**Background**

A firm that rents out coffee counters for trade fairs wants a six-axis collaborative robot arm with a two-finger gripper, to lift a kettle and pour coffee beside the guests. Hire units get knocked, splashed and set up by changing crews, and travel in unheated vans down to −10 °C. Kettle handles differ from customer to customer.

**Goals**

- Carry 5 kg at the tool flange, gripper included. A full kettle weighs 1.3 kg, with its centre 120 mm from the handle.
- Reach at least 800 mm from the shoulder axis to the last wrist axis.
- Turn every arm joint at 180°/s, and return the fingers to a taught point within 0.5 mm.
- Grip things up to 60 mm thick. Open or close fully within 1 s.
- If power fails, hold the pose and keep hold of the kettle.
- Let crews change a cracked cover or failed joint electronics on the counter, with hand tools.

**Constraints**

- 500 a year, at a works cost of at most €7,500 each, without the control cabinet.
- At most 27 kg, for two people to lift.
- The foot stays within a 200 mm circle. The counter's steel plate has four M8 threads on a 155 mm circle and two 6 mm pins on a 136 mm circle, in line with two opposite threads.
- Tool face to ISO 9409-1-50-4-M6.
- The cabinet supplies 48 V DC and 180 W on average.
- IP54 for the arm. The gripper meets steam and is wiped, not hosed.
- No cables outside along the arm for guests to catch.
- The fingers may squeeze a caught hand with at most 140 N, after ISO/TS 15066.
- The maker has milling, turning, grinding, sheet-metal and welding shops. Outside suppliers cover foundry work, forging, extrusion, plastics, rubber, printing, circuit boards and catalogue drive parts.

The designer's answer:

**What a kettle at arm's length asks**

The gripper will weigh about 1.6 kg, which leaves 3.4 kg at the finger tips. With the arm straight and level, the shoulder J2 carries the moments of estimated masses: 38 N m from the load at 1.14 m, 16 from the gripper, 28 from wrist and flange, 23 from the forearm and 18 from the upper arm. I take 125 N m. The same sum gives about 56 N m at the elbow J3, and about 17 and 15 at J4 and J5. With only the kettle, J2 carries about 102.

**Links that pass instead of closing like scissors**

With both links in one plane, the elbow would shut on a guest's hand. I set them side by side, 148 mm apart, so tubes of 86 and 77 mm pass with 66 mm between them, and their wider collars with 26 mm. The wrist does reach back into the upper arm's plane, so safety-rated software keeps the two at least 120 mm apart, the gap in ISO 13854 for an arm. A hand needs 100. The passing tubes and collars leave less than that, so a hand can still be caught between them. There the software has to stop the elbow on touch, and the force on the hand is to be tested. J2, J3 and J4 are parallel.

A wrist with three meeting axes would be neater to program, but needs three different housings. Three equal joints, each square to the next, need one. That serves the cost aim. Links of 425 and 392 mm plus a wrist offset of 111 mm put the last axis 928 mm from the shoulder.

**Two sizes of joint**

One size throughout would save tooling. But three large joints in the wrist, each some 3 kg heavier, would add about 75 N m at J2 (9 kg × 9.81 × 0.85 m). So J1 to J3 have barrels of 122 mm, and J4 to J6 of 80 mm.

A planetary gear with 3 arc minutes of backlash moves the tips by 1.0 mm at 1.14 m, twice the allowance. Strain wave gears avoid that. The large joints take a housed hat-type unit, size 25, 110 mm across. A housed size 17 unit would fill the 80 mm wrist barrel, so the wrist has a bare component set, 60 mm across, in a turned case of our own with a crossed roller bearing.

| | J1 to J3 | J4 to J6 |
|---|---|---|
| Worst static load | 125 N m | 17 N m |
| Drive, rated / peak | 87 / 204 N m | 20 / 40 N m |
| Brake at the joint | 2 × 101 = 202 N m | 0.4 × 100 = 40 N m |

The large motor gives 1.9 × 101 × 0.7 = 134 N m continuously, so J2's limit is gear life. At full stretch it runs over the 87 N m for full life, though under the gear's 140 N m limit for mean load. The next gear size is about 140 mm across and would make the shoulder much larger and heavier. At a steady 125 N m the gear's life falls to (87/125)³ = 34%. The brief sets none, so the buyer has to be asked whether that is enough. Raising the straight arm 32° from level brings the kettle's 102 N m down to 87, so counters should be laid out close in.

**Castings for the body, bar for the fits**

Three equal housings of each size make 1,500 a year. Milling these hollow right-angle shapes from solid wastes most of the block, and pressure die casting can't take the sand core that their hollows need. So they are gravity die cast in A356 and machined only at bores, faces and threads. Foot, elbow and links follow the same route.

The upper arm's 4.5 mm wall sees only 125,000 N mm / 22,300 mm³ = 5.6 MPa, so casting sets it, not strength. An extruded tube would be lighter, but needs glued ends to reach the 110 mm spigots.

Bearing seats, flanges and brake plates are turned from 6061, because their fits are a few hundredths. Motor shafts are 42CrMo4 with ground seats.

**Seams that keep coffee out**

Links meet on spigots with radial countersunk screws: twelve M4, or eight M3 in the wrist. A bolted flange would stand out past the barrel. A white silicone band covers the screws and presses a grey acetal slide ring over the 0.5 mm seam. The large ring has 0.7 mm of play, because acetal shrinks more than aluminium in a cold van. Behind the turning seams are lip seals, O-rings and, in the wrist, sealed bearings. A plate with an O-ring shuts the foot.

Each drive lies under a PC-ABS cap with three screws. The two top screws clamp through stops 1.4 mm high, so the 2 mm foam gasket is always squeezed by 30%.

**Wires through the middle**

Eight wires, or six in the last joint, run from board to board through a steel tube in each hollow motor shaft. A grommet grips them at each end, and between the grommets they lie loose for about 121 mm, or 93 mm in the wrist, to take a full turn each way. How many such turns they last is to be tested. Motors, gates and brakes have separate supply rails, so energy fed back by a motor can't hold a brake open. Every joint has an absolute encoder on the motor shaft and one on the output.

**A grip that outlasts the power**

Air would need a compressor at the fair, and jaws on linear guides dislike steam and coffee. I use a parallelogram linkage on stainless pins in dry polymer bushes. A Tr8 × 1.5 screw drives it. Its lead angle is 3.8° against a friction angle of 8.5°, so it holds without current. The motor is the wrist's, which saves another bought type.

At 4 A the motor gives 0.38 N m and pulls the yoke with about 475 N. Each finger presses with 74 N when closed and 103 N when wide open. At a friction of 0.6 the closed pads hold 2 × 74 × 0.6 = 89 N, against 33 N for 3.4 kg. The full kettle twists with 1.3 × 9.81 × 0.12 = 1.5 N m. A padded V groove across each finger takes that; with flanks of 20°, a friction angle of 31° and the force at the ends of its 20 mm pads, I estimate its limit at 2 × 74 × tan 51° × 0.01 = 1.8 N m, still to be tested. On wet pads, or once the arm moves or brakes, that is too thin for hot coffee, so a longer groove along the handle must be worked out.

Fingers are printed in PA12, so each customer's handle can have its own shape without a mould.

**From bench to counter**

Each joint is built and run in on the bench. Then foot, joints and links go together spigot by spigot, the bus is plugged, and caps and bands close the arm. The gripper is wired separately. Four screws and one plug part it from its coupling and the arm.

To change a drive board, the crew takes off the cap, the cable bridge with its posts and the output encoder ring. The board surrounds the cable tube, so up to eight contacts must also be drawn from their plug.

**Check against the brief**

- Payload 5 kg: met in braking. Continuous torque at J2 isn't shown: 134 N m against 125 is 7% on estimated masses and efficiency, so the parts must be weighed and the motor's heat tested. J2 has less than full gear life near full stretch.
- Reach: met, 928 mm.
- Speed: met by the motors, 3,000 rpm of 3,800 in the wrist and 3,030 of 3,150 in J1 to J3. A winding for 3,000 rpm would leave the large motor 1% short, so it is wound 5% faster and draws 16.4 A at its rated torque instead of 15.6. Missed where J2 lifts 5 kg at full stretch: that takes 125 × 3.14 / 0.7 = 561 W, and the motors' rail gives 48 × 10 = 480 W for seconds. Its limit must rise, with supply and wires to suit, or the buyer must allow a slower lift there.
- Return within 0.5 mm: to be tested.
- Opening: met, 66 mm. Time: met, 12 mm of yoke travel at 15 mm/s takes 0.8 s.
- Power failure: met for the pose, 202 N m against 125 and 40 against 17. The screw locks itself, but the kettle's hold is missed: 1.8 N m against 1.5 is too thin for hot coffee until the longer groove is worked out and tested.
- Changes on the counter: met for covers. Met for boards only with a contact extractor, and slow. A slot from the board's hole to its edge must let the wires out with their plug on. Its place between sockets, encoder chips and tracks has to be worked out in the board's layout.
- Cost: not costed, so the €7,500 isn't shown; suppliers' quotes and shop times must settle it before release. Repeated joints, cast housings and the shared motor serve it.
- Mass: met, 24.2 kg estimated.
- Foot: met, about 181 mm over the socket; the supply cable's plug stands out further. Counter pattern and tool face: met, with M8 holes on 155 mm, pins on 136 and M6 threads on 50.
- 48 V: met. 180 W: to be tested. The open brakes alone take 42 W.
- Cold vans: the slide rings keep their play at −10 °C, as the large one loses 118 × 30 × 0.00009 = 0.3 of 0.7 mm; grease and seals are to be tested.
- IP54: to be tested. The gripper isn't sealed for hosing. Steam and wiping are to be tested on it, as the model has no seal between its body and coupling.
- Cables: met along the arm, missed at the gripper, where one short loop remains. Nothing turns between its plugs, so it must be shortened and clipped to the gripper. The straight plug at the flange would still hold it out, so an angled one must take its place. The cable's way between the plugs, with bends that it can bear, has to be worked out.
- Squeeze: to be tested. The steady force at 4 A is within the limit, 103 N, or 133 N if thread friction drops to 0.10, but the spinning motor adds to it on contact and the locked screw keeps that. The motor's 6 A peak would press with 154 N wide open, so the gripper board's circuit caps the current at 4 A. If a squeeze test with a freshly greased screw reaches 140 N, the cap is set lower. The longer groove must hold the kettle at that current. Letting go of a caught hand without power is missed: it stays clamped, so a hand release that a knock can't trip has to be worked out.

**Open points**

None of these changes is in the model that follows.
- They hold up release: hand release, longer groove, clipped cable, power for J2's lift.
- It doesn't: slotted board.

design.py (build123d, millimetres) builds the pieces and their assembly, and ends with product, the parts list, where each made piece names the folder of its shop programs. Its other words: bodies: what moves as one, the first standing still; joins: how the copies of a body hold; joints: a tree, each at 0 in the pose drawn; stops: copies that meet at the end of a range; loops: pins that close a linkage; couples: gears, screws, belts and cables; order: each copy with the way it comes from, and how far; show: about six seconds of the product at work; stands: false if it is held, hung or bolted down; mounted: what a wall, door or bench holds; along: threaded on before the wire is fixed; part_of: the larger machine; yearly: how many are made in a year; spec: the ratings, loads, sizes and flows of such a product; drives: what moves each axis; tools: tool points with their payload; unit: two parts of one bought reducer or screw; harnesses: wires and cables with their ends, holds and runs, cut to length. Part 1 of 3:

FILE: design.py
"""Six-axis collaborative barista arm for 5 kg, with a two-finger linkage gripper."""
import functools
import math
from types import SimpleNamespace as Sizes

from build123d import *


# ---------------------------------------------------------------- the arm
SHOULDER_HEIGHT, UPPER_ARM, FOREARM, FLANGE_REACH = 169, 425, 392, 97
POSE = (129, 47, -79, 32, 90, 8)  # J1 to J6, from the arm standing straight up
LIMITS = (360, 360, 165, 360, 360, 360)
SPEED, PAYLOAD = 180, 5
SEAM_GAP, CROTCH = 0.5, 5  # between two barrels; radius inside the corner of a housing
WALL, CAP_WALL = 4.5, 3
GASKET_T, GASKET, STOP_D = 2, 1.4, 6  # closed-cell foam, squeezed 30% when the cap stands on its two stops
FIT, PLAY, BOND, LEAD_IN = 0.04, 0.08, 0.05, 0.5  # play of a pilot, a link's spigot and a bonded seat; chamfer
SNUG, LARGE_FIT, RELIEF = 0.02, 0.05, 0.6  # play of a bearing's or encoder's ring, of a large pilot (H7/g7), and of the bore that leads to one
END_PLAY, RUNNING_GAP = 0.1, 0.5  # beside a snap ring or collar; between faces that turn past each other
PRESS, DRIVEN_IN, LIP, RUBBER_PRESS = 0.01, 0.03, 0.3, 0.5  # k5 journal; tube and bush; how far a lip or band and a grommet are pressed
CAP_SLANT, CAP_RISE = 40, 0.27  # the cap's seam, and its height over the branch axis in barrel radii
LUG_D, LUG_DEPTH, WELL_D, WELL_FLOOR = 10, 10, 6.2, 2  # seats of the cap's two top screws
SLIDE_W = 3.5  # the thin grey ring that lies over each seam
SLIDE_LOW, SLIDE_TOP = (SEAM_GAP - SLIDE_W) / 2, (SEAM_GAP + SLIDE_W) / 2
PLATE_T, PILOT, BOARD_T, GEAR_SCREWS = 3, 2, 1.6, 12
PILLAR_ANGLES, PLATE_ANGLES, BRAKE_ANGLES = (60, 165, 300), (0, 115, 235), (60, 180, 300)
MOTOR_LEAD_ANGLE, BRAKE_LEAD_ANGLE = -20, 25
RING_T, RING_GAP, SET_SCREW = 5, 1.4, (2.5, 6)  # encoder rings, their distance from the board, and their set screws
TRACK_STEP = 3.6  # from a ring's master track inward to its nonius track; the read chip's middle lies between them
BRIDGE_ANGLES, BRIDGE_W, BRIDGE_T, POST, GROMMET_RIM = PILLAR_ANGLES[:2], 5, 2, 8, 1  # the cable bridge over each board
PEG_D, PEGS = 1.7, [(3.7, 2.5), (3.7, -2.5)]  # of a wrist board's motor socket, from its middle
PITCH = {2.5: 0.45, 3: 0.5, 4: 0.7, 6: 1, 8: 1.25, 10: 0.75}
CLEARANCE = {2.5: 2.9, 3: 3.4, 4: 4.5, 6: 6.6, 8: 9}
CAP_HEAD = {2.5: 4.5, 3: 5.5, 4: 7, 6: 10, 8: 13}  # ISO 4762
FLAT_HEAD, FLAT_HEIGHT, SINK = {3: 5.6, 4: 7.5}, {3: 1.65, 4: 2.2}, 0.1  # DIN 965, and how far its head lies under the face

# Nonius encoder rings: outside, pole pairs and pole length of the master track, and the chip whose Hall array has that length
LARGE_RING = Sizes(d=56, pairs=64, pole=1.28, chip="iC-MU")
MIDDLE_RING = Sizes(d=35, pairs=32, pole=1.5, chip="iC-MU150")
SMALL_RING = Sizes(d=30, pairs=32, pole=1.28, chip="iC-MU")

# A joint has its seam at z = 0, its drive toward +z, and its branch toward +x.
ARM = Sizes(
    name="Arm", r=61, axis=74, branch=74, tail_z=51, lug=(55, 31),
    band=10.6, band_t=2, slide_play=0.7,  # the white cover of the rim screws
    # back of the hood, in barrel radii from where the axes cross, and how full the section is there
    hood=[(-1, -0.8, 2), (-1, -0.5, 2), (-1, -0.2, 2), (-1, 0.1, 2), (-0.99, 0.4, 2), (-0.96, 0.68, 2.05), (-0.84, 0.88, 2.2),
          (-0.57, 0.96, 2.6), (-0.26, 1, 3.05), (0.05, 1.04, 3.3), (0.35, 1.06, 3.15), (0.6, 1.05, 2.65), (0.8, 1.02, 2.2), (0.95, 1, 2.03)],
    spigot=110, deep=12, m=4, rim_screw=12, rim_z=5.3, rim_pin=10, hub=28,
    size=25, ratio=101, rated=87, peak=204,  # a hat-type gear of 100:1 gives 101 with its flexspline held
    gear_d=110, gear_pcd=102, screws=12, spline_d=85, out_pcd=77, cup_d=62, race_d=88.6, brim_d=88, o_ring=(66, 1.5), hat_ring=(90, 1.5),
    flange_z=0, spline_z=-4, cam_z=-1, cam_h=9, race_z=8, hat_z=26.7, seat_z=30, pilot_z=24, shoulder=35, gear_screw=35, out_screw=12, out_sunk=4.2,
    shaft=30, shaft_bore=21, flats=26, nose=28, tube=17, tube_bore=13, tube_end=16, tube_flat=7.5, clip=(26.6, 1.5), land=2.4,
    bearing=(42, 7), tube_bearing=(23, 4), seal=(47, 7), nose_seal=(23, 3),  # outer diameter and width
    front_bearing=26.5, rear_bearing=66, snap_t=1.5, snap_w=2.3, shaft_groove=29.2, bore_groove=43.2, stack_z=41.5, rotor_z=39.5,
    wave=Sizes(room=42, d=41.6, bore=35, t=0.5, high=2, free=4, newtons=75),
    motor_d=85, stack=18, coil=5.5, coil_rim=2.2, gap_d=63, rotor_bore=51, deck=68, deck_bore=82.6, lead_r=38.6, lead_d=5.4, lead_hole=6,
    plate_d=104, plate_pcd=95, brake_d=71, brake_h=16, brake_hub=34, brake_pcd=62, brake_m=3, brake_screw=16, pillar=30, board_flat=32,
    motor_ring=LARGE_RING, output_ring=MIDDLE_RING, set_angles=(115, 180), grommet=10, bundle=3.2, motor_pins=dict(U=1, V=2, W=3),
    sockets=dict(tube=(-32, -11, 90), branch=(0, 35, 0), motor=(-21, -29.5, 0), brake=(24, 20, 0), thermistor=(27, -6, 90)))  # on the drive board
WRIST = Sizes(
    name="Wrist", r=40, axis=59.5, branch=51.5, tail_z=45, lug=(33, 20),
    band=9, band_t=1.2, slide_play=0.4,  # the white cover of the rim screws
    hood=[(-1, -0.8, 2), (-1, -0.5, 2), (-1, -0.2, 2), (-1, 0.12, 2), (-1, 0.45, 2), (-0.98, 0.78, 2.02), (-0.87, 1.03, 2.15),
          (-0.58, 1.13, 2.55), (-0.26, 1.17, 3.05), (0.05, 1.2, 3.3), (0.35, 1.21, 3.1), (0.6, 1.17, 2.55), (0.82, 1.06, 2.15), (0.98, 1.01, 2.02)],
    spigot=71, deep=9, m=3, rim_screw=8, rim_z=4.5, rim_pin=6, hub=28,
    size=17, ratio=-100, rated=24, peak=54,  # a cup-type set, whose output turns against the motor; a housed unit of this size would fill the barrel
    gear_d=72, gear_pcd=57, screws=8, spline_d=58, out_pcd=52, cup_d=42.9, o_ring=(45, 0.8),
    flange_z=-1, spline_z=-4.5, cam_z=17, cam_h=6.2, race_z=2.5, seat_z=23.5, pilot_z=25, shoulder=31, gear_screw=10, out_screw=6, out_sunk=2.2,
    shaft=20, shaft_bore=13, flats=17.5, nose=19, tube=10, tube_bore=7, tube_end=9, tube_flat=4.3, clip=(18, 1.2), land=1.6,
    bearing=(27, 4), tube_bearing=(15, 4), nose_seal=(15, 3),
    front_bearing=26, rear_bearing=52.1, snap_t=1.2, snap_w=1.75, shaft_groove=19.2, bore_groove=27.8, stack_z=32.5, rotor_z=31.5,
    wave=Sizes(room=28, d=27.6, bore=23, t=0.3, high=1.4, free=3.4, newtons=40),
    motor_d=50, stack=14, coil=4, coil_rim=1.6, gap_d=35, rotor_bore=26, deck=53.5, deck_bore=48.6, lead_r=22.4, lead_d=3, lead_hole=4.4,
    plate_d=66, plate_pcd=58, brake_d=40, brake_h=12, brake_hub=22.5, brake_pcd=33.5, brake_m=2.5, brake_screw=12, pillar=20, board_flat=20,
    motor_ring=MIDDLE_RING, output_ring=SMALL_RING, set_angles=(135, 225), grommet=6, bundle=2.3, motor_pins=dict(U=1, V=4, W=5, NTC=3, GND=6),
    sockets=dict(tube=(-22, -7, 90), branch=(2, 23, 0), motor=(-10, -23, 0), brake=(16, 14, 0)))
for j in (ARM, WRIST):
    j.neck, j.rebate = j.r + CROTCH, j.r - j.band_t  # where the skin ends along the branch; radius under a band
    j.sleeve = j.r - CAP_WALL - 0.2  # radius of the motor's sleeve under the cap
    j.cam_top, j.tip_z, j.rotor_top = j.cam_z + j.cam_h, j.cam_z - j.clip[1] - j.land, j.rotor_z + j.stack + 4
    j.hub_z, j.gear_room = -j.deep - BRIDGE_T, j.gear_d + PLAY * (j is ARM)  # the flange's hub takes the same grommet as the bridge
    j.snap_z, j.bearing_floor = j.front_bearing - j.snap_t, j.front_bearing + j.bearing[1] + END_PLAY
    j.brake_z = j.rear_bearing + j.bearing[1] + j.wave.high
    j.disc_z, j.brake_head = j.brake_z + j.brake_h - 4, j.brake_z + j.brake_screw - 2 * j.brake_m + 0.5
    j.flats_z, j.board_z = j.disc_z - 3, j.deck + PLATE_T + j.pillar
    j.shaft_end, j.output_ring_z, j.bridge_z = j.board_z - RING_GAP, j.board_z + BOARD_T + RING_GAP, j.board_z + BOARD_T + POST
    j.ring_z = j.shaft_end - RING_T
    j.tube_bearing_z = j.ring_z - j.tube_bearing[1]
# The wrists' gear: a cup-type component set of size 17, and a crossed roller bearing round its cup, with a ring nut on each race
SPLINE_D, SPLINE_PCD, GEAR_HOLE, CUP_DEPTH, CUP_BOSS, CUP_BOSS_T, CUP_BORE, CUP_PCD, CUP_SCREWS = 60, 54, 3.5, 21.4, 27.2, 3.6, 11, 19, 6
ROLLER_BORE, ROLLER_D, ROLLER_W, ROLLER_LANDS = 50, 66, 8, (53.5, 60.5)
NUT_T, NUT_PITCH, OUTER_THREAD, INNER_NUT_D, NOTCH_D, NOTCH_DEPTH = 3, 0.75, 67, 57, 4, 1
SHIM_T, CUP_CLAMP_T, CUP_CLAMP_BOSS, CUP_PILOT, CUP_ROOM, COIL_ROOM = 0.1, 5, 14, 3, (27.6, 42, 0.7), (35, 49, 3.5)  # rooms: bore, outside, depth
CUP_Z, ROLLER_TOP = WRIST.cam_z - CUP_DEPTH, WRIST.race_z + ROLLER_W
BRIM_PILOT, SNAP_LAND = 1.8, 1.5  # of the arm's bearing seat: its spigot in the flexspline's brim, and the land before its snap ring
ARM.seal_z, ARM.gear_head, ARM.tube_seat = ARM.snap_z - SNAP_LAND - ARM.seal[1], ARM.race_z, (-ARM.deep, ARM.tip_z - RUNNING_GAP)
WRIST.gear_head, WRIST.tube_seat = WRIST.seat_z + WRIST.m + 0.3, (1, 8)
KNEE = [(-1, -0.8, 2), (-1, -0.55, 2), (-0.96, -0.3, 2.02), (-0.83, -0.06, 2.2), (-0.63, 0.18, 2.5), (-0.41, 0.41, 2.65),
        (-0.18, 0.63, 2.5), (0.06, 0.83, 2.2), (0.3, 0.96, 2.02), (0.55, 1, 2), (0.8, 1, 2), (0.95, 1, 2)]  # back of the elbow
UPPER_D, FORE_D, KNEE_START = 86, 77, ARM.axis - ARM.neck
UPPER_COLLAR, FORE_COLLAR, FLARE, COLLAR_R, FLARE_R = 15, 11, 17, 8, 20
UPPER_LENGTH, FORE_LENGTH = UPPER_ARM - 2 * ARM.branch, FOREARM - ARM.branch - WRIST.branch

FOOT_D, FOOT_H, FOOT_SKIRT, FOOT_CONE, FOOT_WALL, FOOT_TURN = 178, SHOULDER_HEIGHT - ARM.axis, 19, 68, 7, 43
FOOT_PCD, POCKET_D, POCKET_AT, POCKET_Z, DRAFT = 155, 22, 75, 18, 2
FOOT_BOLTS, FOOT_SCREW, FOOT_DOWEL_AT = (45, 135, 225, 315), 25, 68
SOCKET_FACE, SOCKET_Z, SOCKET_HOLES, SOCKET_BORE, SOCKET_RECESS = 72, 31, 19.8, 20, 32  # M23 square flange
PAD_FACE, PAD_Z, EARTH_AT, EARTH_SPOT = 62, 7, 68, 1.2
SOLE_T, SOLE_RING = 2.5, (200, 1.5)  # the plate that shuts the foot against spills, and its O-ring
GROOVE_D, GROOVE_LOBE, GROOVE_CORNER, GROOVE_W, GROOVE_DEPTH = 170, 26, 4, 2, 1.2  # the O-ring's way: along the wall, and inside each bolt, pin and screw

TOOL_PCD, TOOL_RECESS, TOOL_REGISTER, TOOL_STEP, TOOL_PIN = 50, 31.5, 63, 6, 6  # ISO 9409-1-50-4-M6
TOOL_BOLTS = (45, 135, 225, 315)
TOOL_LENGTH, TOOL_SOCKET_Z = FLANGE_REACH - WRIST.axis, -19
TOOL_FLOOR, TOOL_ROOM, TOOL_THREAD, TOOL_PIN_HOLE = 12.5, 66, 7.8, 9
TOOL_BOARD_D, TOOL_BOARD_HOLES, SPACER = 56, [(21, 0), (-21, 0)], 2
TOOL_BOARD_SOCKETS = [(0, 19.5, 0), (-9.5, -3, 0)]  # x, y and turn
SPOT_D, SPOT_DEPTH, M8_TAIL, M8_FLANGE, M8_PLUG, M8_KNEE, M8_ARM, M8_THREAD = 14, 0.8, 8, 3, 20, 20, 26, 6

# ---------------------------------------------------------------- the gripper: z from the tool flange, x the way it opens
COUPLING_D, COUPLING_T = 75, 10
COUPLING_SPIGOT, COUPLING_TOP, COUPLING_SEAT, COUPLING_BORE, COUPLING_ROOM, COUPLING_FLOOR = 64, 18, 3.5, 24, 54, 6.5
BODY_D, BODY_STEP, WAIST_D, WAIST_TOP, NECK_D, NECK_Z, BODY_TOP = 70, 38, 61, 55, 50, 61, 76  # three steps: round the board, the motor and the bearings
BODY_SOCKET_Z, BODY_SOCKET_ANGLE, PLUG_TURN = 24, 295, 75
BODY_DECK, BODY_BOSS, BOSS_H, STACK_Z, COIL_GAP = 26, 30, 3, 31, 1.5
STACK_TOP = STACK_Z + WRIST.stack  # the gripper has the wrists' frameless servo motor, with its leads toward the arm
MOTOR_Z = STACK_TOP + WRIST.stack_z
GRIPPER_BOARD_D, GRIPPER_BOARD_PCD, GRIPPER_BOARD_ANGLES = 63, 57, (30, 150, 270)
GRIPPER_BOARD_NOTCH, INLET_NOTCH, MOTOR_NOTCH = (12, 13), 90, -30  # width and depth, and the angles on the board
GRIPPER_BOARD_SOCKETS = dict(inlet=(12, 11, 270), motor=(-12, -11, 0))
JOURNAL, SPINDLE_BEARING, BEARING_LANDS, BEARING_GAP, SPINDLE_CLIP = 10, (26, 8), (13, 22), 2.5, (9.6, 1)  # two 6000 and a DIN 471 ring
REAR_BEARING = STACK_TOP + WRIST.coil + COIL_GAP
FRONT_BEARING = REAR_BEARING + SPINDLE_BEARING[1] + BEARING_GAP
CLIP_Z = FRONT_BEARING + SPINDLE_BEARING[1]
SPINDLE_Z, MAGNET, JOURNAL_TOP = 26.5, (6, 2.5), 71.5
LEAD_SCREW, LEAD, SCREW_TIP, SCREW_RELIEF = 8, 1.5, 93, (6, 2.5)  # trapezoidal thread Tr8 x 1.5, DIN 103
NUT_D, NUT_L, NUT_THREAD, NUT_HOLE, WIPER = 14, 23, 23.5, 27.8, (20, 3)
HEAD_W, HEAD_EDGE, HEAD_FILLET, CRANK_KNUCKLE, ROCKER_KNUCKLE = 58, 2.5, 10.5, 28, 22
HEAD_SCREWS, HEAD_SUNK, FLOOR_W, FLOOR_STEP, FLOOR_CORNER = (32, 24), 7.5, 44, 6, 8.5
LINK, LINK_ANGLE, LINK_W, LINK_PLAY, PIN = 55, 25, 40, 0.2, 6
CRANK_BOSS, LINK_BOSS, ROCKER_WEB, TONGUE_W, TONGUE_L = 18, 15, 9, 26, 20
BUSH_D, BUSH_L, HEAD_PIN = 8, 10, 55
CRANK_AT, ROCKER_AT = Vector(29, 101), Vector(11, 121)
REACH = Vector(0, LINK).rotate(Axis.Z, -LINK_ANGLE)
TOE, TOE_D, TOE_NECK, LINK_FILLET, YOKE_W, YOKE_H, YOKE_T, STROKE = 18, 7, 4, 5.2, 28, 13, 28, 6
HEAD_FLOOR = CRANK_AT.Y - STROKE - YOKE_H / 2
WIPER_Z = HEAD_FLOOR - RUNNING_GAP - WIPER[1]
CARRIER_RIM = 8  # round its pins
HEEL = Vector(CRANK_AT.X + CARRIER_RIM, ROCKER_AT.Y + CARRIER_RIM) + REACH  # the corner of the carrier that a finger sits on
ROOT_L, ROOT_T, FINGER_W, FINGER_TIP, FINGER_IN, FINGER_T = 26, 8, 22, 245, 20, 10
ROOT_SCREWS, PAD_L, PAD_W, PAD_T = (7, 31), 34, 20, 2  # the screws: behind the heel, and apart
HEEL_SCREWS, HEEL_GRIP, HEEL_SUNK, HEEL_R = (10, 10), 13, 14, 3  # the screws: inboard of the heel's corner, and apart
VEE_AT, VEE_W, VEE_SLOPE, VEE_R = 227, 22, 20, 2  # the groove across each finger that seats the kettle's handle
VEE = [(FINGER_IN, VEE_AT + VEE_W / 2), (FINGER_IN + VEE_W / 2 * math.tan(math.radians(VEE_SLOPE)), VEE_AT, VEE_R), (FINGER_IN, VEE_AT - VEE_W / 2)]
FINGER = [(HEEL.X, HEEL.Y - ROOT_L + 4), (HEEL.X + ROOT_T - 1, HEEL.Y - ROOT_L + 4), (72, 184, 22), (37, 210, 45), (FINGER_IN + FINGER_T, FINGER_TIP, 4), (FINGER_IN, FINGER_TIP),
          *VEE, (FINGER_IN, 205, 10), (46, 184, 6), (46, HEEL.Y), (HEEL.X, HEEL.Y, HEEL_R)]

UP = (Align.CENTER, Align.CENTER, Align.MIN)
DOWN = (Align.CENTER, Align.CENTER, Align.MAX)


# ---------------------------------------------------------------- sketches, places and holes
def outline(corners, plane=Plane.XZ):
    """A closed sketch. A corner's third number is a radius or, if negative, a chamfer."""
    with BuildSketch(plane) as sketch:
        Polygon(*[c[:2] for c in corners], align=None)
        for x, y, size in (c for c in corners if len(c) == 3):
            corner = sketch.vertices().sort_by_distance((x, y, 0))[0]
            fillet(corner, size) if size > 0 else chamfer(corner, -size)
    return sketch.sketch


def ring(bore, outer, z0, z1, edge=0):
    """The section of a plain ring, with chamfers if an edge is given."""
    corners = [(bore / 2, z0), (outer / 2, z0), (outer / 2, z1), (bore / 2, z1)]
    return outline([(*c, -edge) if edge and c[0] else c for c in corners])


def turn(angle):
    return Rot(0, 0, angle)


def spaced(count):
    return [(k + 0.5) * 360 / count for k in range(count)]


def circle_of(pcd, angles, z, facing=1):
    return [turn(a) * Pos(pcd / 2, 0, z) * Rot(0 if facing > 0 else 180, 0, 0) for a in angles]


def grid_of(x, y, z=0):
    return [Pos(a * x / 2, b * y / 2, z) for a, b in ((1, 1), (-1, 1), (-1, -1), (1, -1))]


def radial(r, angles, z):
    return [turn(a) * Pos(r, 0, z) * Rot(0, 90, 0) for a in angles]


def plain(places, d, depth, **more):
    return [(p, dict(d=d, depth=depth, **more)) for p in places]


def tapped(places, m, length):
    return plain(places, round(m - PITCH[m], 2), round(length + 2 * PITCH[m] + 0.3 * m, 1), tap=m, tap_depth=length, pitch=PITCH[m])


def sunk(places, m, depth):
    return plain(places, CLEARANCE[m], depth, countersink=round(m + 2 * (FLAT_HEIGHT[m] + SINK), 1))


def reamed(places, d, depth):
    return plain(places, round(d - 0.2, 1), depth, ream=d)


def cutters(holes):
    """What drill, tap, reamer and countersink take out, below each hole's place."""
    tools, above = [], 0.15
    for place, h in holes:
        r = h.get("ream", h["d"]) / 2
        side = [(r, above)]
        if "tap" in h:
            side = [(h["tap"] / 2, above), (h["tap"] / 2, -h["tap_depth"]), (r, -h["tap_depth"])]
        if "countersink" in h:
            side = [(h["countersink"] / 2 + above, above), (r, r - h["countersink"] / 2)]
        if "counterbore" in h:
            side = [(h["counterbore"][0] / 2, above), (h["counterbore"][0] / 2, -h["counterbore"][1]), (r, -h["counterbore"][1])]
        with BuildPart() as tool:
            revolve(outline([(0, above), *side, (r, 0.6 * r - h["depth"]), (0, -h["depth"])]), Axis.Z)
        tools.append(place * tool.part.solid())
    return tools


def branch(j):
    """The end of a housing's branch, z outward."""
    return Location(Plane((j.branch, 0, j.axis), x_dir=(0, 0, 1), z_dir=(1, 0, 0)))


def cap_seam(j, lift=0):
    return Pos(0, 0, j.axis + CAP_RISE * j.r) * Rot(0, -CAP_SLANT, 0) * Pos(0, 0, lift)


def rim_screws(j, at=Pos(), r=None):
    return [at * p for p in radial(r or j.rebate, spaced(j.screws), -j.rim_z)]


def rim_pin(j, at, r):
    """The pin in a spigot that clocks its seam."""
    return at * radial(r, [0], -j.rim_z)[0]


def rim_holes(j, at=Pos()):
    return sunk(rim_screws(j, at), j.m, j.r - j.spigot / 2 + 1)


def spigot_holes(j, at=Pos(), past=3):
    wall = j.rebate - j.spigot / 2
    return (tapped(rim_screws(j, at, j.spigot / 2), j.m, round(j.rim_screw - wall + past, 1))
            + reamed([rim_pin(j, at, j.spigot / 2)], j.m - 0.02, round(j.rim_pin - wall + past + 1.5, 1)))


def rim_slot(j):
    return j.rim_z + j.m / 2 + 0.5


def rim_cuts(j, at):
    """The rebate of a band, and the slot for the spigot's pin."""
    with BuildPart() as cuts:
        revolve(ring(2 * j.rebate, 2 * j.neck, -j.band, 0), Axis.Z)
        with Locations((j.rebate, 0)):
            Box(2 * (j.r - j.spigot / 2), j.m, rim_slot(j), align=DOWN)
    return at * cuts.part


def rim_bore(j):
    """The bore that takes a spigot, and the shoulder that it stops on."""
    r = j.spigot / 2
    return [(0, 0), (r + LEAD_IN, 0), (r, -LEAD_IN), (r, -j.deep), (0, -j.deep)]


# ---------------------------------------------------------------- the skin of housings, caps and elbow
def fan_section(j, r, back, up, full, drop=0):
    """A section in the plane through the inside corner and a point of the back; full: 2 is an ellipse, 3 is squarer."""
    pivot = Vector(j.neck, 0, j.axis - j.neck)
    way = Vector(back, 0, j.axis + up) - pivot
    far, way = way.length, way.normalized()
    widest = j.neck / (way.X ** 8 + way.Z ** 8) ** (1 / 8)
    centre, steps, halves = pivot + way * widest - Vector(0, 0, drop), 16, []
    for high, n, side in ((far - widest, full, 1), (j.neck - r - widest, 2, -1)):
        turns = [(math.cos(k * math.pi / steps), math.sin(k * math.pi / steps)) for k in range(steps + 1)]
        points = [centre + (way * high * s + Vector(0, side * r * c, 0)) / (abs(c) ** n + abs(s) ** n) ** (1 / n) for c, s in turns]
        halves.append(Edge.make_spline(points, [way * high * t * math.pi / steps for t in (1, -1)], parameters=list(range(steps + 1)), scale=False))
    return Wire(halves)


def skin(j, rows, wall=0, start=SEAM_GAP):
    """One loft from the barrel's seam round the corner to the branch's band; with a wall, the room inside."""
    r, straight = j.r - wall, j.axis - j.neck - start
    backs = [(-r, -j.neck, 2), *[(x * r, z * r, n) for x, z, n in rows], (j.neck, r, 2)]
    backs = [(*back, straight * max(0, 1 - k / 4) ** 2) for k, back in enumerate(backs)]
    backs.insert(1, [(a + b) / 2 for a, b in zip(*backs[:2])])  # keeps the barrel straight beside its seam
    return Solid.make_loft([fan_section(j, r, *back) for back in backs])


def lugs(j, z=0):
    return [Pos(j.lug[0], side * j.lug[1], z) for side in (1, -1)]


def housing_body(j):
    with BuildPart() as body:
        add(skin(j, j.hood))
        split(bisect_by=Plane(cap_seam(j)), keep=Keep.BOTTOM)
        revolve(ring(0, 2 * j.sleeve, j.shoulder, j.deck), Axis.Z)
        with Locations(branch(j)):
            Cylinder(j.rebate, j.branch - j.neck, align=DOWN)
    return body.part


def housing_room(j):
    """The cast hollow behind the motor and in the branch."""
    with BuildPart() as cap_lugs:
        with BuildSketch(Plane(cap_seam(j))):
            with Locations(*[p * Pos(LUG_D, 0) for p in lugs(j)]):
                SlotCenterToCenter(2 * LUG_D, LUG_D)
        extrude(amount=-LUG_DEPTH)
    with BuildPart() as room:
        add(skin(j, j.hood, WALL))
        split(bisect_by=Plane(branch(j)).offset(-j.deep - 3), keep=Keep.BOTTOM)
        with Locations(branch(j)):
            Cylinder(j.spigot / 2 - 3, j.deep + 5, align=DOWN)
        revolve(outline([(0, 0), (j.r, 0), (j.r, j.shoulder + 3), (j.sleeve, j.shoulder + 7), (j.sleeve, j.deck), (0, j.deck)]), Axis.Z, mode=Mode.SUBTRACT)
        with Locations((-j.r / 2, 0, 0)):
            Box(2 * j.r, 2 * j.r, j.deck, align=UP, mode=Mode.SUBTRACT)
        add(cap_lugs.part, mode=Mode.SUBTRACT)
    return room.part


def housing_bore(j):
    """A wide way to the gear's short pilot, seat of the stator, pilot of the brake plate."""
    way, pilot, seat = (j.gear_d + RELIEF) / 2, j.gear_room / 2, (j.motor_d + BOND) / 2
    return [(0, 0), (way + SEAM_GAP + LEAD_IN, 0), (way, SEAM_GAP + LEAD_IN), (way, j.pilot_z), (pilot, j.pilot_z + way - pilot), (pilot, j.shoulder),
            (seat, j.shoulder, -LEAD_IN), (seat, j.stack_z + j.stack), (j.deck_bore / 2, j.stack_z + j.stack), (j.deck_bore / 2, j.deck), (0, j.deck)]


def housing_holes(j):
    return (rim_holes(j, branch(j)) + tapped(circle_of(j.gear_pcd, spaced(GEAR_SCREWS), j.shoulder, -1), j.m, round(j.gear_head + j.gear_screw - j.shoulder + 1.2, 1))
            + tapped(circle_of(j.plate_pcd, PLATE_ANGLES + PILLAR_ANGLES, j.deck) + [cap_seam(j) * p for p in lugs(j)] + radial(j.sleeve, [180], j.tail_z), 3, 6))


def housing(j):
    with BuildPart() as part:
        add(housing_body(j))
        add(housing_room(j), mode=Mode.SUBTRACT)
        revolve(outline(housing_bore(j)), Axis.Z, mode=Mode.SUBTRACT)
        revolve(ring(2 * j.rebate, 2 * j.neck, 0, SLIDE_TOP), Axis.Z, mode=Mode.SUBTRACT)  # seat of the slide ring
        revolve(branch(j) * outline(rim_bore(j)), Axis(branch(j)), mode=Mode.SUBTRACT)
        add(rim_cuts(j, branch(j)), mode=Mode.SUBTRACT)
        add(cutters(housing_holes(j)), mode=Mode.SUBTRACT)
    return part.part


def hood(j, wall=0, below=0):
    """The skin above the cap's seam, standing on z = 0."""
    with BuildPart() as part:
        add(cap_seam(j, GASKET).inverse() * skin(j, j.hood, wall))
        split(bisect_by=Plane.XY.offset(-below), keep=Keep.TOP)
    return part.part


def cap_outside(j):
    with BuildPart() as part:
        add(hood(j))
        with Locations(*lugs(j, WELL_FLOOR)):
            Cone(WELL_D / 2, WELL_D / 2 + 0.5, 25, align=UP, mode=Mode.SUBTRACT)
        with Locations(*lugs(j)):
            Cylinder(CLEARANCE[3] / 2, 3 * WELL_FLOOR, mode=Mode.SUBTRACT)
    return part.part


def cap_inside(j):
    with BuildPart() as part:
        add(hood(j, CAP_WALL, 1))
        with Locations(*lugs(j)):
            Cone(LUG_D / 2, LUG_D / 2 + 0.5, 25, align=UP, mode=Mode.SUBTRACT)
    return part.part


def cap_gate(j):
    return Pos(j.lug[0], 0, -GASKET)


def gate_post(j):
    """The melt enters by this post inside the cap, so that no scar shows."""
    with BuildPart() as post:
        with Locations(cap_gate(j)):
            Cone(1.4, 1.8, 25, align=UP)
        add(hood(j, CAP_WALL / 2, GASKET), mode=Mode.INTERSECT)
    return post.part


def cap_holes(j):
    return sunk([cap_seam(j, GASKET).inverse() * p for p in radial(j.r, [180], j.tail_z)], 3, CAP_WALL + 2)


def cap(j):
    with BuildPart() as part:
        add(cap_outside(j))
        add(cap_inside(j), mode=Mode.SUBTRACT)
        with Locations(*lugs(j)):  # the screws clamp through these stops, not through the foam
            Cone(STOP_D / 2 - 0.1, STOP_D / 2, GASKET, align=DOWN)
            Cylinder(CLEARANCE[3] / 2, GASKET, align=DOWN, mode=Mode.SUBTRACT)
        add(gate_post(j))
        add(cutters(cap_holes(j)), mode=Mode.SUBTRACT)
    return part.part


def gasket(j):
    rim, opening = (Pos(0, 0, below) * hood(j, wall, below).faces().filter_by(GeomType.PLANE).sort_by(SortBy.AREA)[-1] for wall, below in ((0, 0), (CAP_WALL + 0.1, GASKET)))
    with BuildPart() as part:
        with BuildSketch():
            add(rim)
            add(opening, mode=Mode.SUBTRACT)
            with Locations(*[p * turn(math.copysign(30, p.position.Y)) * Pos(1, 0) for p in lugs(j)]):
                RectangleRounded(LUG_D + 3, LUG_D + 1, 2)
            add(rim, mode=Mode.INTERSECT)
            with Locations(*lugs(j)):
                Circle(STOP_D / 2, mode=Mode.SUBTRACT)
        extrude(amount=GASKET_T, dir=(0, 0, 1))
    return part.part


def band(j):
    """Stretched over the rim screws, flush with the barrel, and squeezed between the rebate's shoulder and the slide ring."""
    bore, top = j.rebate - LIP, SLIDE_LOW + LIP
    with BuildPart() as part:
        revolve(outline([(bore, -j.band), (j.r, -j.band), (j.r, top, -LIP), (bore, top)]), Axis.Z)
    return part.part


def slide_ring(j):
    """Shuts the seam: it laps both barrels, and the band presses it on the machined shoulder of the next one."""
    with BuildPart() as part:
        revolve(ring(2 * j.rebate + j.slide_play, 2 * j.r, SLIDE_LOW, SLIDE_TOP), Axis.Z)
    return part.part


# ---------------------------------------------------------------- made pieces inside a joint
def face_groove(size, top):
    bore, outer, depth = size
    return ring(bore, outer, top - depth, top)


def output_flange_outline(j):
    """Its middle takes the cable tube (arm), or the pilot of the cup clamp (wrist)."""
    r, pocket, relief = (j.spigot - PLAY) / 2, (j.spline_d + LARGE_FIT * (j is ARM)) / 2, j.shaft / 2 + 6
    middle = ([(relief, j.spline_z), (relief, j.tube_seat[1]), (j.tube / 2, j.tube_seat[1], -0.3), (j.tube / 2, -j.deep)] if j is ARM
              else [(CUP_BORE / 2, j.spline_z, -0.3), (CUP_BORE / 2, -j.deep)])
    return [(j.grommet / 2, j.hub_z), (j.hub / 2, j.hub_z, -LEAD_IN), (j.hub / 2, -j.deep), (r, -j.deep, -LEAD_IN), (r, j.flange_z, -0.3), (pocket, j.flange_z, -LEAD_IN),
            (pocket, j.spline_z), *middle, (j.grommet / 2, -j.deep)]


def output_flange_holes(j):
    return plain(circle_of(j.out_pcd, [a + 180 / j.screws for a in spaced(j.screws)], -j.deep, -1), CLEARANCE[j.m], j.deep + 1, counterbore=(CAP_HEAD[j.m] + 0.5, j.out_sunk))


def cup_screw_holes():
    return plain(circle_of(CUP_PCD, spaced(CUP_SCREWS), WRIST.hub_z, -1), CLEARANCE[3], WRIST.deep, counterbore=(CAP_HEAD[3] + 0.5, 3.2))


def output_rim_holes(j):
    return spigot_holes(j, past=1.2)


def output_flange(j):
    with BuildPart() as part:
        revolve(outline(output_flange_outline(j)), Axis.Z)
        add(cutters(output_flange_holes(j) + output_rim_holes(j)), mode=Mode.SUBTRACT)
        if j is WRIST:
            revolve(face_groove(CUP_ROOM, j.spline_z), Axis.Z, mode=Mode.SUBTRACT)  # the cup's floor flexes
            add(cutters(cup_screw_holes()), mode=Mode.SUBTRACT)
    return part.part


def bearing_seat_outline(j):
    """Every seat that centres the motor shaft in the gear opens to the front. The front bearing is held both ways, against the wave generator's thrust.
    Arm: its rim is clear of the housing, and a short spigot centres it in the flexspline's brim. Wrist: it is the gear's case too."""
    bore = (j.bearing[0] + SNUG) / 2
    back = [(j.bearing[0] / 2 - 1, j.shoulder), (j.bearing[0] / 2 - 1, j.bearing_floor), (bore, j.bearing_floor)]
    if j is ARM:
        seal, spigot, rim, face = j.seal[0] / 2, (j.brim_d - LARGE_FIT) / 2, (j.gear_d - RELIEF) / 2, j.seat_z - BRIM_PILOT
        return [(seal, j.seal_z, -LEAD_IN), (seal + 3, j.seal_z, -LEAD_IN), (seal + 3, face), (spigot, face, -0.3), (spigot, j.seat_z), (rim, j.seat_z), (rim, j.shoulder, -LEAD_IN),
                *back, (bore, j.seal_z + j.seal[1], -0.3), (seal, j.seal_z + j.seal[1])]
    front, nose, rim, race, spline = j.race_z - NUT_T, j.spigot / 2 - RUNNING_GAP, (j.gear_d - LARGE_FIT) / 2, (ROLLER_D + FIT) / 2, (SPLINE_D + FIT) / 2
    land, cup, floor = ROLLER_LANDS[1] / 2, j.cup_d / 2 + 1.5, j.seat_z + RUNNING_GAP
    return [(OUTER_THREAD / 2, front), (nose, front, -0.3), (nose, 2 * SEAM_GAP), (rim, 2 * SEAM_GAP + 1), (rim, j.shoulder, -LEAD_IN), *back, (bore, floor, -0.3),
            (cup, floor), (cup, j.seat_z), (spline, j.seat_z), (spline, j.seat_z - 4), (land, j.seat_z - 4 - LEAD_IN), (land, ROLLER_TOP), (race, ROLLER_TOP),
            (race, j.race_z + 2 * NUT_PITCH), (OUTER_THREAD / 2, j.race_z + 2 * NUT_PITCH)]


def spline_screws(z, facing):
    return circle_of(SPLINE_PCD, [a + 180 / GEAR_SCREWS for a in spaced(GEAR_SCREWS)], z, facing)


def bearing_seat_holes(j):
    """Its threads go through to the housing's shoulder, so that two screws jack it out."""
    through, threads = j.shoulder - j.seat_z + 2, circle_of(j.gear_pcd, (0, 180), j.shoulder) if j is ARM else spline_screws(j.shoulder, 1)
    return plain(circle_of(j.gear_pcd, spaced(GEAR_SCREWS), j.shoulder), CLEARANCE[j.m], through) + tapped(threads, j.m, through)


def bearing_seat(j):
    with BuildPart() as part:
        revolve(outline(bearing_seat_outline(j)), Axis.Z)
        revolve(ring(0, j.bore_groove, j.snap_z, j.front_bearing + END_PLAY), Axis.Z, mode=Mode.SUBTRACT)
        add(cutters(bearing_seat_holes(j)), mode=Mode.SUBTRACT)
        if j is WRIST:
            revolve(face_groove(COIL_ROOM, j.shoulder), Axis.Z, mode=Mode.SUBTRACT)
            with Locations(*circle_of(j.gear_pcd, spaced(GEAR_SCREWS), j.gear_head)):  # its own screws' heads lie under the circular spline
                Cylinder((CAP_HEAD[j.m] + 0.5) / 2, j.gear_head, align=DOWN, mode=Mode.SUBTRACT)
    return part.part


def output_hub_outline():
    """Carries the crossed roller bearing's inner race round the cup. An O-ring in its mouth keeps the grease in."""
    j, (bore, cord) = WRIST, WRIST.o_ring
    collar, land, seat, groove, top = (j.spline_d - LARGE_FIT) / 2, ROLLER_LANDS[0] / 2, (ROLLER_BORE - SNUG) / 2, j.spline_z + 0.75 * cord, ROLLER_TOP + NUT_T
    return [(bore / 2 + cord, j.spline_z), (collar, j.spline_z, -0.3), (collar, j.race_z - RUNNING_GAP), (land, j.race_z - RUNNING_GAP), (land, j.race_z), (seat, j.race_z),
            (seat, top, -0.4), (bore / 2, top, -0.3), (bore / 2, groove), (bore / 2 + cord, groove)]


def output_hub_relief():
    return ROLLER_BORE - 1.1, ROLLER_TOP - 2 * NUT_PITCH, ROLLER_TOP - 0.2


def output_hub_holes():
    return plain([p * far_end(0) for p in spline_threads(WRIST)], 2.5, 6.2, tap=3, tap_depth=4.5, pitch=PITCH[3])


def make_wrist_output_hub():
    root, low, high = output_hub_relief()
    with BuildPart() as part:
        revolve(outline(output_hub_outline()), Axis.Z)
        revolve(ring(root, ROLLER_D, low, high), Axis.Z, mode=Mode.SUBTRACT)
        add(cutters(output_hub_holes()), mode=Mode.SUBTRACT)
    return part.part


def ring_nut_outline(outer):
    """Bears on its race with the face at z = 0."""
    if outer:
        return [(ROLLER_LANDS[1] / 2, 0), (OUTER_THREAD / 2, 0, -0.4), (OUTER_THREAD / 2, NUT_T), (ROLLER_LANDS[1] / 2, NUT_T)]
    return [(ROLLER_BORE / 2, 0), (ROLLER_LANDS[0] / 2, 0), (INNER_NUT_D / 2, RUNNING_GAP), (INNER_NUT_D / 2, NUT_T), (ROLLER_BORE / 2, NUT_T)]


def ring_nut_notches(outer):
    """For a socket with four pegs."""
    return circle_of(ROLLER_LANDS[1] - NOTCH_D + 2 * NOTCH_DEPTH if outer else INNER_NUT_D + NOTCH_D - 2 * NOTCH_DEPTH, spaced(4), NUT_T)


def ring_nut(outer):
    with BuildPart() as part:
        revolve(outline(ring_nut_outline(outer)), Axis.Z)
        with Locations(*ring_nut_notches(outer)):
            Hole(NOTCH_D / 2)
    return part.part


def make_wrist_outer_ring_nut():
    return ring_nut(True)


def make_wrist_inner_ring_nut():
    return ring_nut(False)


def cup_clamp_outline():
    """The nut of the cup's six screws. Its pilot centres the cup on the output flange, and its boss carries the cable tube."""
    j, pilot, face = WRIST, (CUP_BORE - SNUG) / 2, CUP_Z + CUP_BOSS_T
    floor, top = j.tube_seat
    return [(j.tube_bore / 2, CUP_Z - CUP_PILOT, 1), (pilot, CUP_Z - CUP_PILOT, -LEAD_IN), (pilot, face), (CUP_BOSS / 2, face, -0.3), (CUP_BOSS / 2, face + CUP_CLAMP_T, -0.3),
            (CUP_CLAMP_BOSS / 2, face + CUP_CLAMP_T), (CUP_CLAMP_BOSS / 2, top, -0.3), (j.tube / 2, top, -0.3), (j.tube / 2, floor), (j.tube_bore / 2, floor)]


def cup_clamp_holes():
    return tapped(circle_of(CUP_PCD, spaced(CUP_SCREWS), CUP_Z + CUP_BOSS_T, -1), 3, CUP_CLAMP_T + 1)


def make_wrist_cup_clamp():
    with BuildPart() as part:
        revolve(outline(cup_clamp_outline()), Axis.Z)
        add(cutters(cup_clamp_holes()), mode=Mode.SUBTRACT)
    return part.part


def brake_plate_outline(j):
    """The rear bearing slides in a through bore. The wave washer lies behind it at its working height, under the brake's steel face."""
    bore, pilot, low = (j.bearing[0] + SNUG) / 2, (j.deck_bore - LARGE_FIT) / 2, j.deck - PILOT
    room, floor = j.wave.room / 2, j.brake_z - j.wave.high - RUNNING_GAP
    mouth = [(room, j.brake_z), (room, floor), (bore, floor)] if room > bore else [(bore, j.brake_z)]
    return [(bore, low, -0.3), (pilot, low, -LEAD_IN), (pilot, j.deck), (j.plate_d / 2, j.deck, -0.3), (j.plate_d / 2, j.deck + PLATE_T, -0.3),
            (j.brake_d / 2, j.deck + PLATE_T), (j.brake_d / 2, j.brake_z, -0.3), *mouth]


def brake_plate_holes(j):
    top = j.deck + PLATE_T
    return (sunk(circle_of(j.plate_pcd, PLATE_ANGLES, top), 3, PLATE_T + 2) + plain(circle_of(j.plate_pcd, PILLAR_ANGLES, top), CLEARANCE[3], PLATE_T + 2)
            + plain(circle_of(2 * j.lead_r, [MOTOR_LEAD_ANGLE], top), j.lead_hole, PLATE_T + PILOT + 3)
            + tapped(circle_of(j.brake_pcd, BRAKE_ANGLES, j.brake_z), j.brake_m, j.brake_z - j.deck + PILOT + 1))


def brake_plate(j):
    with BuildPart() as part:
        revolve(outline(brake_plate_outline(j)), Axis.Z)
        add(cutters(brake_plate_holes(j)), mode=Mode.SUBTRACT)
    return part.part


def motor_shaft_outline(j):
    r, step, hub, cam_seat, ring_seat = (j.shaft - FIT) / 2, j.shaft / 2 + 1.2, (j.rotor_bore - BOND) / 2, (j.nose + PRESS) / 2, (j.nose - SNUG) / 2
    journal, front, rear = (j.shaft + PRESS) / 2, j.front_bearing + j.bearing[1], j.rear_bearing + j.bearing[1]  # the bearings slide as far as their journals
    bore, seal, seal_floor, bearing = j.shaft_bore / 2, j.nose_seal[0] / 2, j.tip_z + j.nose_seal[1], (j.tube_bearing[0] - PRESS) / 2
    return [(seal, j.tip_z, -0.3), (cam_seat, j.tip_z, -0.3), (cam_seat, j.cam_top), (r, j.cam_top, -0.2), (r, j.front_bearing), (journal, j.front_bearing), (journal, front), (step, front),
            (step, j.rotor_z), (hub, j.rotor_z, -LEAD_IN), (hub, j.rotor_top), (hub + 1.5, j.rotor_top), (hub + 1.5, j.rotor_top + 1), (step, j.rotor_top + 1), (step, j.rear_bearing),
            (journal, j.rear_bearing), (journal, rear), (r, rear), (r, j.ring_z, -0.2), (ring_seat, j.ring_z), (ring_seat, j.shaft_end, -0.3),
            (bearing, j.shaft_end, -0.3), (bearing, j.tube_bearing_z), (bore, j.tube_bearing_z), (bore, seal_floor), (seal, seal_floor)]


def motor_shaft(j):
    with BuildPart() as part:
        revolve(outline(motor_shaft_outline(j)), Axis.Z)
        revolve(ring(j.clip[0], j.shaft + 2, j.cam_z - j.clip[1] - 0.1, j.cam_z), Axis.Z, mode=Mode.SUBTRACT)  # DIN 471 groove
        revolve(ring(j.shaft_groove, j.shaft + 2, j.snap_z - END_PLAY, j.front_bearing), Axis.Z, mode=Mode.SUBTRACT)  # snap ring's groove
        for z, align in ((j.cam_top, DOWN), (j.flats_z, UP)):  # two flats for the wave generator, two for the brake disc and the encoder's set screw
            with Locations(*circle_of(j.flats + 4, (90, 270), z)):
                Box(4, j.shaft, j.shaft, align=align, mode=Mode.SUBTRACT)
    return part.part


def cable_tube_outline(j):
    """Pressed to the floor of its seat; its far end runs in a bearing in the motor shaft, and has a shoulder that sets the encoder's air gap."""
    bore, seat, r, end, top = j.tube_bore / 2, (j.tube + DRIVEN_IN) / 2, (j.tube - SNUG) / 2, (j.tube_end - SNUG) / 2, j.output_ring_z + RING_T
    floor, mouth = j.tube_seat
    return [(bore, floor), (seat, floor, -0.3), (seat, mouth), (r, mouth), (r, j.output_ring_z), (end, j.output_ring_z), (end, top, -0.3), (bore, top)]


def cable_tube(j):
    with BuildPart() as part:
        revolve(outline(cable_tube_outline(j)), Axis.Z)
        with Locations(*circle_of(2 * j.tube_flat, j.set_angles, j.output_ring_z)):  # a flat for each set screw of the encoder ring
            Box(j.tube, j.tube, RING_T, align=(Align.MIN, Align.CENTER, Align.MIN), mode=Mode.SUBTRACT)
    return part.part


def cable_bridge(j):
    """Holds the bus on the axis over the tube's end, so that no twist or pull reaches the plug, and keeps all wires off the encoder ring."""
    with BuildPart() as part:
        with BuildSketch():
            Circle(j.output_ring.d / 2 + 1)
            with Locations(*circle_of(j.plate_pcd / 2, BRIDGE_ANGLES, 0)):
                Rectangle(j.plate_pcd / 2, BRIDGE_W)
            with Locations(*circle_of(j.plate_pcd, BRIDGE_ANGLES, 0)):
                Circle(CLEARANCE[3] / 2 + BRIDGE_T)
                Circle(CLEARANCE[3] / 2, mode=Mode.SUBTRACT)
            Circle(j.grommet / 2, mode=Mode.SUBTRACT)
        extrude(amount=BRIDGE_T)
    return part.part


def drive_board(j):
    with BuildPart() as part:
        with BuildSketch():
            Circle(j.plate_d / 2)
            with Locations((j.board_flat, 0)):  # the wires come up past this edge
                Rectangle(j.plate_d, j.plate_d, align=(Align.MIN, Align.CENTER), mode=Mode.SUBTRACT)
            Circle(j.tube / 2 + 0.5, mode=Mode.SUBTRACT)
            with Locations(*circle_of(j.plate_pcd, PILLAR_ANGLES, 0)):
                Circle(1.6, mode=Mode.SUBTRACT)
            if j is WRIST:
                with Locations(j.sockets["motor"][:2]), Locations(*PEGS):
                    Circle(PEG_D / 2, mode=Mode.SUBTRACT)
        extrude(amount=BOARD_T)
    return part.part


# ---------------------------------------------------------------- bought pieces inside a joint
def gear_holes(j):
    return plain(circle_of(j.gear_pcd, spaced(GEAR_SCREWS), j.seat_z), CLEARANCE[j.m], j.seat_z)


def o_ring_groove(size, z, way):
    bore, cord = size
    return ring(bore - 0.3 * cord, bore + 2.3 * cord, *sorted((z, z + way * 0.8 * cord)))


def gear_outer_race(j):  # without its rollers and oil seal
    with BuildPart() as part:
        revolve(ring(j.race_d, j.gear_d, j.race_z, j.hat_z, 0.3), Axis.Z)
        add(cutters(gear_holes(j)), mode=Mode.SUBTRACT)
    return part.part


def flexspline(j):  # round and without teeth
    r, brim, web = j.cup_d / 2, j.brim_d / 2, j.hat_z + 0.5
    with BuildPart() as part:
        revolve(outline([(r - 0.5, j.cam_z - 0.5), (r, j.cam_z - 0.5), (r, j.hat_z), (j.gear_d / 2, j.hat_z), (j.gear_d / 2, j.seat_z, -LEAD_IN),
                         (brim, j.seat_z), (brim, web), (r - 0.5, web)]), Axis.Z)
        revolve(o_ring_groove(j.hat_ring, j.seat_z, -1), Axis.Z, mode=Mode.SUBTRACT)
        add(cutters(gear_holes(j)), mode=Mode.SUBTRACT)
    return part.part


def spline_threads(j):
    return [Pos(p.position.X, p.position.Y, j.spline_z) for p, _ in output_flange_holes(j)]


def circular_spline(j):
    """With the inner race of the crossed roller bearing."""
    bore, r, race = j.cup_d / 2 + 0.2, j.spline_d / 2, j.race_d / 2 - 0.2
    with BuildPart() as part:
        revolve(outline([(bore, j.spline_z), (r, j.spline_z, -LEAD_IN), (r, j.race_z - 0.5), (race, j.race_z - 0.5), (race, j.hat_z - 0.5), (bore, j.hat_z - 0.5)]), Axis.Z)
        revolve(o_ring_groove(j.o_ring, j.spline_z, 1), Axis.Z, mode=Mode.SUBTRACT)
        with Locations(*spline_threads(j)):
            Cylinder(j.m / 2, 2.2 * j.m, align=UP, mode=Mode.SUBTRACT)
    return part.part


def cup_spline():  # without teeth
    with BuildPart() as part:
        revolve(ring(WRIST.cup_d + 0.4, SPLINE_D, WRIST.cam_z, WRIST.seat_z, 0.3), Axis.Z)
        with Locations(*spline_screws(WRIST.seat_z, 1)):
            Hole(GEAR_HOLE / 2)
    return part.part


def cup_flexspline():  # round and without teeth
    r, boss, bore, wall, floor = WRIST.cup_d / 2, CUP_BOSS / 2, CUP_BORE / 2, 0.5, CUP_Z + 0.3
    with BuildPart() as part:
        revolve(outline([(bore, CUP_Z), (boss, CUP_Z), (boss, floor), (r, floor, 2.5), (r, WRIST.seat_z), (r - wall, WRIST.seat_z), (r - wall, floor + wall, 2),
                         (boss, floor + wall), (boss, CUP_Z + CUP_BOSS_T), (bore, CUP_Z + CUP_BOSS_T)]), Axis.Z)
        with PolarLocations(CUP_PCD / 2, CUP_SCREWS, spaced(CUP_SCREWS)[0]):
            Hole(GEAR_HOLE / 2)
    return part.part

def friction_shim():
    """Between cup and output flange. Six screws of 4 kN hold 120 N m with it, and 36 without."""
    with BuildPart() as part:
        revolve(ring(CUP_BORE + 0.2, CUP_BOSS, CUP_Z - SHIM_T, CUP_Z), Axis.Z)
        with PolarLocations(CUP_PCD / 2, CUP_SCREWS, spaced(CUP_SCREWS)[0]):
            Hole(GEAR_HOLE / 2)
    return part.part


def roller_race(outer):  # the crossed rollers are one ridge on the inner race, and the seals are left out
    pitch, middle, roller, side = sum(ROLLER_LANDS) / 4, WRIST.race_z + ROLLER_W / 2, 2.2, 1 if outer else -1
    seat, land, gap = (ROLLER_BORE, ROLLER_D)[outer] / 2, ROLLER_LANDS[outer] / 2, pitch + 0.05 * side
    half = [(seat, ROLLER_W / 2, -LEAD_IN), (land, ROLLER_W / 2), (land, ROLLER_W / 2 - RUNNING_GAP), (gap, ROLLER_W / 2 - RUNNING_GAP), (gap, roller)]
    with BuildPart() as part:
        revolve(outline([*((r, middle + z, *edge) for r, z, *edge in half), (gap + roller, middle), *((r, middle - z, *edge) for r, z, *edge in half[::-1])]), Axis.Z)
    return part.part


def two_flats(d, across, z):
    with BuildSketch(Plane.XY.offset(z)) as sketch:
        Circle(d / 2)
        Rectangle(2 * d, across, mode=Mode.INTERSECT)
    return sketch.sketch


def wave_generator(j):
    with BuildPart() as part:
        revolve(ring(0, j.cup_d - 1.3, j.cam_z, j.cam_top, 0.3), Axis.Z)
        revolve(ring(0.8 * j.cup_d, 0.9 * j.cup_d, j.cam_z, j.cam_z + 1), Axis.Z, mode=Mode.SUBTRACT)  # track of its thin ball bearing
        extrude(two_flats(j.nose, j.flats, j.cam_z), j.cam_h, mode=Mode.SUBTRACT)
    return part.part


def circlip(j):
    with BuildPart() as part:
        with BuildSketch(Plane.XY.offset(j.cam_z)):
            Circle(j.nose / 2 + 2)
            with Locations((j.clip[0] / 2 + 1.5, 0)):
                RectangleRounded(5.5, 11, 1.5)
                Rectangle(8, 2, mode=Mode.SUBTRACT)
                with Locations((0.5, 3.2), (0.5, -3.2)):
                    Circle(1, mode=Mode.SUBTRACT)
            Circle(j.clip[0] / 2, mode=Mode.SUBTRACT)
        extrude(amount=-j.clip[1])
    return part.part


def o_ring(size):
    with BuildPart() as part:
        Torus((size[0] + size[1]) / 2, size[1] / 2)
    return part.part


def lip_seal(shaft, size):
    r, outer, wide = shaft / 2, (size[0] + LIP) / 2, size[1]
    with BuildPart() as part:
        revolve(outline([(r + 0.6, 0), (outer, 0, -0.4), (outer, wide), (outer - 1, wide), (outer - 1, 1), (r + 1.4, 1), (r + 0.8, wide - 0.5), (r - LIP, wide - 0.5), (r - LIP, wide - 1.2)]), Axis.Z)
    return part.part


def bearing_ring(bore, size, outer):  # the row of balls is one bead on the inner ring, without a cage
    middle, ball = (bore + size[0]) / 2, (size[0] - bore) / 4
    with BuildPart() as part:
        revolve(ring(*((middle + 0.2, size[0]) if outer else (bore, middle - 0.2)), 0, size[1], 0.3), Axis.Z)
        for z in (0, size[1]):  # the lands of the two rings stand apart
            revolve(ring(middle - 0.8 * ball, middle + 0.8 * ball, z - RUNNING_GAP, z + RUNNING_GAP), Axis.Z, mode=Mode.SUBTRACT)
        with Locations((0, 0, size[1] / 2)):
            Torus(middle / 2, ball / 2 + 0.1 * outer, mode=Mode.SUBTRACT if outer else Mode.ADD)
    return part.part


def wave_washer(j):
    """Three waves, at their working height."""
    rise, turns = (j.wave.high - j.wave.t) / 2, [math.radians(a) for a in range(0, 360, 10)]
    edges = [Edge.make_spline([(d / 2 * math.cos(a), d / 2 * math.sin(a), rise + rise * math.cos(3 * a)) for a in turns], periodic=True) for d in (j.wave.bore, j.wave.d)]
    with BuildPart() as part:
        extrude(Face.make_surface_from_curves(*edges), j.wave.t, dir=(0, 0, 1))
    return part.part


def snap_ring(j, in_bore):
    """Of flat wire, without lugs, so that it touches one ring of a thin bearing only."""
    bore = j.bore_groove - 2 * j.snap_w if in_bore else j.shaft_groove
    with BuildPart() as part:
        revolve(ring(bore, bore + 2 * j.snap_w, j.snap_z, j.front_bearing), Axis.Z)
        with Locations((bore / 2, 0, j.snap_z)):
            Box(bore / 2, j.snap_w * (3 if in_bore else 1), j.snap_t, align=UP, mode=Mode.SUBTRACT)
    return part.part


def stator(j):
    with BuildPart() as part:
        revolve(ring(j.gap_d, j.motor_d, j.stack_z, j.stack_z + j.stack), Axis.Z)
        with Locations(*circle_of(j.gap_d, spaced(18), j.stack_z)):
            Box(2.4, 1.2, j.stack, align=UP, mode=Mode.SUBTRACT)  # slot mouths
    return part.part


def motor_lead(j):
    return circle_of(2 * j.lead_r, [MOTOR_LEAD_ANGLE], j.deck + PLATE_T + 2)[0]


def windings(j):
    top = j.stack_z + j.stack
    with BuildPart() as part:
        for z0, z1, end in ((j.stack_z - j.coil, j.stack_z, j.stack_z - j.coil), (top, top + j.coil, top + j.coil)):
            revolve(ring(j.gap_d + 2.6, j.motor_d - 2 * j.coil_rim, z0, z1, 1), Axis.Z)
            with Locations(*circle_of((j.gap_d + j.motor_d) / 2, spaced(18), end)):
                Box((j.motor_d - j.gap_d) / 2, 1, 1.5 * j.coil, mode=Mode.SUBTRACT)  # between the coils
        with Locations(motor_lead(j)):  # sleeve of the phase and thermistor leads
            Cylinder(j.lead_d / 2, motor_lead(j).position.Z - top - 2, align=DOWN)
    return part.part


def rotor(j):
    with BuildPart() as part:
        revolve(ring(j.rotor_bore, j.gap_d - 1.2, j.rotor_z, j.rotor_top), Axis.Z)
        with Locations(*circle_of(j.gap_d - 1.2, spaced(20), j.rotor_z)):
            Box(4, 0.5, j.stack + 4, align=UP, mode=Mode.SUBTRACT)  # between the magnets
    return part.part


def brake(j):
    """Magnet, springs, armature and counter plate."""
    top = j.brake_z + j.brake_h
    with BuildPart() as part:
        revolve(ring(j.brake_hub + 1, j.brake_d, j.brake_z, top, 0.3), Axis.Z)
        revolve(ring(0, j.brake_pcd - 6.5, j.disc_z - 0.2, j.disc_z + 2.2), Axis.Z, mode=Mode.SUBTRACT)
        add(cutters(plain(circle_of(j.brake_pcd, BRAKE_ANGLES, top), CLEARANCE[j.brake_m], j.brake_h + 2, counterbore=(CAP_HEAD[j.brake_m] + 0.4, top - j.brake_head))), mode=Mode.SUBTRACT)
    return part.part


def brake_disc(j):
    """A steel carrier with a lining on each face; its hub slides on the shaft's flats."""
    low, high = j.disc_z - 2.5, j.disc_z + 3.5
    with BuildPart() as part:
        revolve(ring(0, j.brake_pcd - 7.5, j.disc_z, j.disc_z + 2), Axis.Z)
        revolve(ring(0, j.brake_hub, low, high), Axis.Z)
        extrude(two_flats(j.shaft, j.flats + FIT, low), high - low, mode=Mode.SUBTRACT)
    return part.part


def set_screw_places(r, angles):
    return radial(r, angles, RING_T / 2)


def encoder_ring(bore, size, angles=(90,)):
    """A hub with set screws, which a straight key reaches between the board's sockets. The face toward the board bears a master and a nonius track on a steel back."""
    with BuildPart() as part:
        revolve(ring(bore, size.d, 0, RING_T, 0.1), Axis.Z)
        with Locations(*set_screw_places(size.d / 2, angles)):
            Cylinder(SET_SCREW[0] / 2, size.d / 2, align=DOWN, mode=Mode.SUBTRACT)
    return part.part


def slit_grommet(j):
    """Its groove takes a wall that stands on z = 0."""
    bore, neck, rim, top = j.bundle / 2, (j.grommet + RUBBER_PRESS) / 2, j.grommet / 2 + GROMMET_RIM, BRIDGE_T + GROMMET_RIM
    with BuildPart() as part:
        revolve(outline([(bore, -GROMMET_RIM, -0.4), (rim, -GROMMET_RIM, -0.4), (rim, 0), (neck, 0), (neck, BRIDGE_T), (rim, BRIDGE_T), (rim, top, -0.4), (bore, top, -0.4)]), Axis.Z)
    return part.part


def standoff(length, male):
    with BuildPart() as part:
        with BuildSketch():
            RegularPolygon(2.75, 6, major_radius=False)
        extrude(amount=length)
        Cylinder(1.5, male, align=DOWN)
        with Locations((0, 0, length)):
            Hole(1.5, male - 1)
    return part.part


# ---------------------------------------------------------------- the made pieces of both sizes of joint
def make_arm_housing():
    return housing(ARM)


def make_arm_cap():
    return cap(ARM)


def make_arm_gasket():
    return gasket(ARM)


def make_arm_band():
    return band(ARM)


def make_arm_slide_ring():
    return slide_ring(ARM)


def make_arm_output_flange():
    return output_flange(ARM)


def make_arm_bearing_seat():
    return bearing_seat(ARM)


def make_arm_brake_plate():
    return brake_plate(ARM)


def make_arm_motor_shaft():
    return motor_shaft(ARM)


def make_arm_cable_tube():
    return cable_tube(ARM)


def make_arm_cable_bridge():
    return cable_bridge(ARM)


def make_arm_drive_board():
    return drive_board(ARM)


def make_wrist_housing():
    return housing(WRIST)


def make_wrist_cap():
    return cap(WRIST)


def make_wrist_gasket():
    return gasket(WRIST)


def make_wrist_band():
    return band(WRIST)


def make_wrist_slide_ring():
    return slide_ring(WRIST)


def make_wrist_output_flange():
    return output_flange(WRIST)


def make_wrist_bearing_seat():
    return bearing_seat(WRIST)


def make_wrist_brake_plate():
    return brake_plate(WRIST)


def make_wrist_motor_shaft():
    return motor_shaft(WRIST)


def make_wrist_cable_tube():
    return cable_tube(WRIST)


def make_wrist_cable_bridge():
    return cable_bridge(WRIST)


def make_wrist_drive_board():
    return drive_board(WRIST)


# ---------------------------------------------------------------- foot, links and elbow
def foot_outside():
    return [(FOOT_D / 2, SOLE_T), (FOOT_D / 2 - 0.7, FOOT_SKIRT, 12), (ARM.r + 0.5, FOOT_CONE, 30), (ARM.r, FOOT_H - ARM.band)]
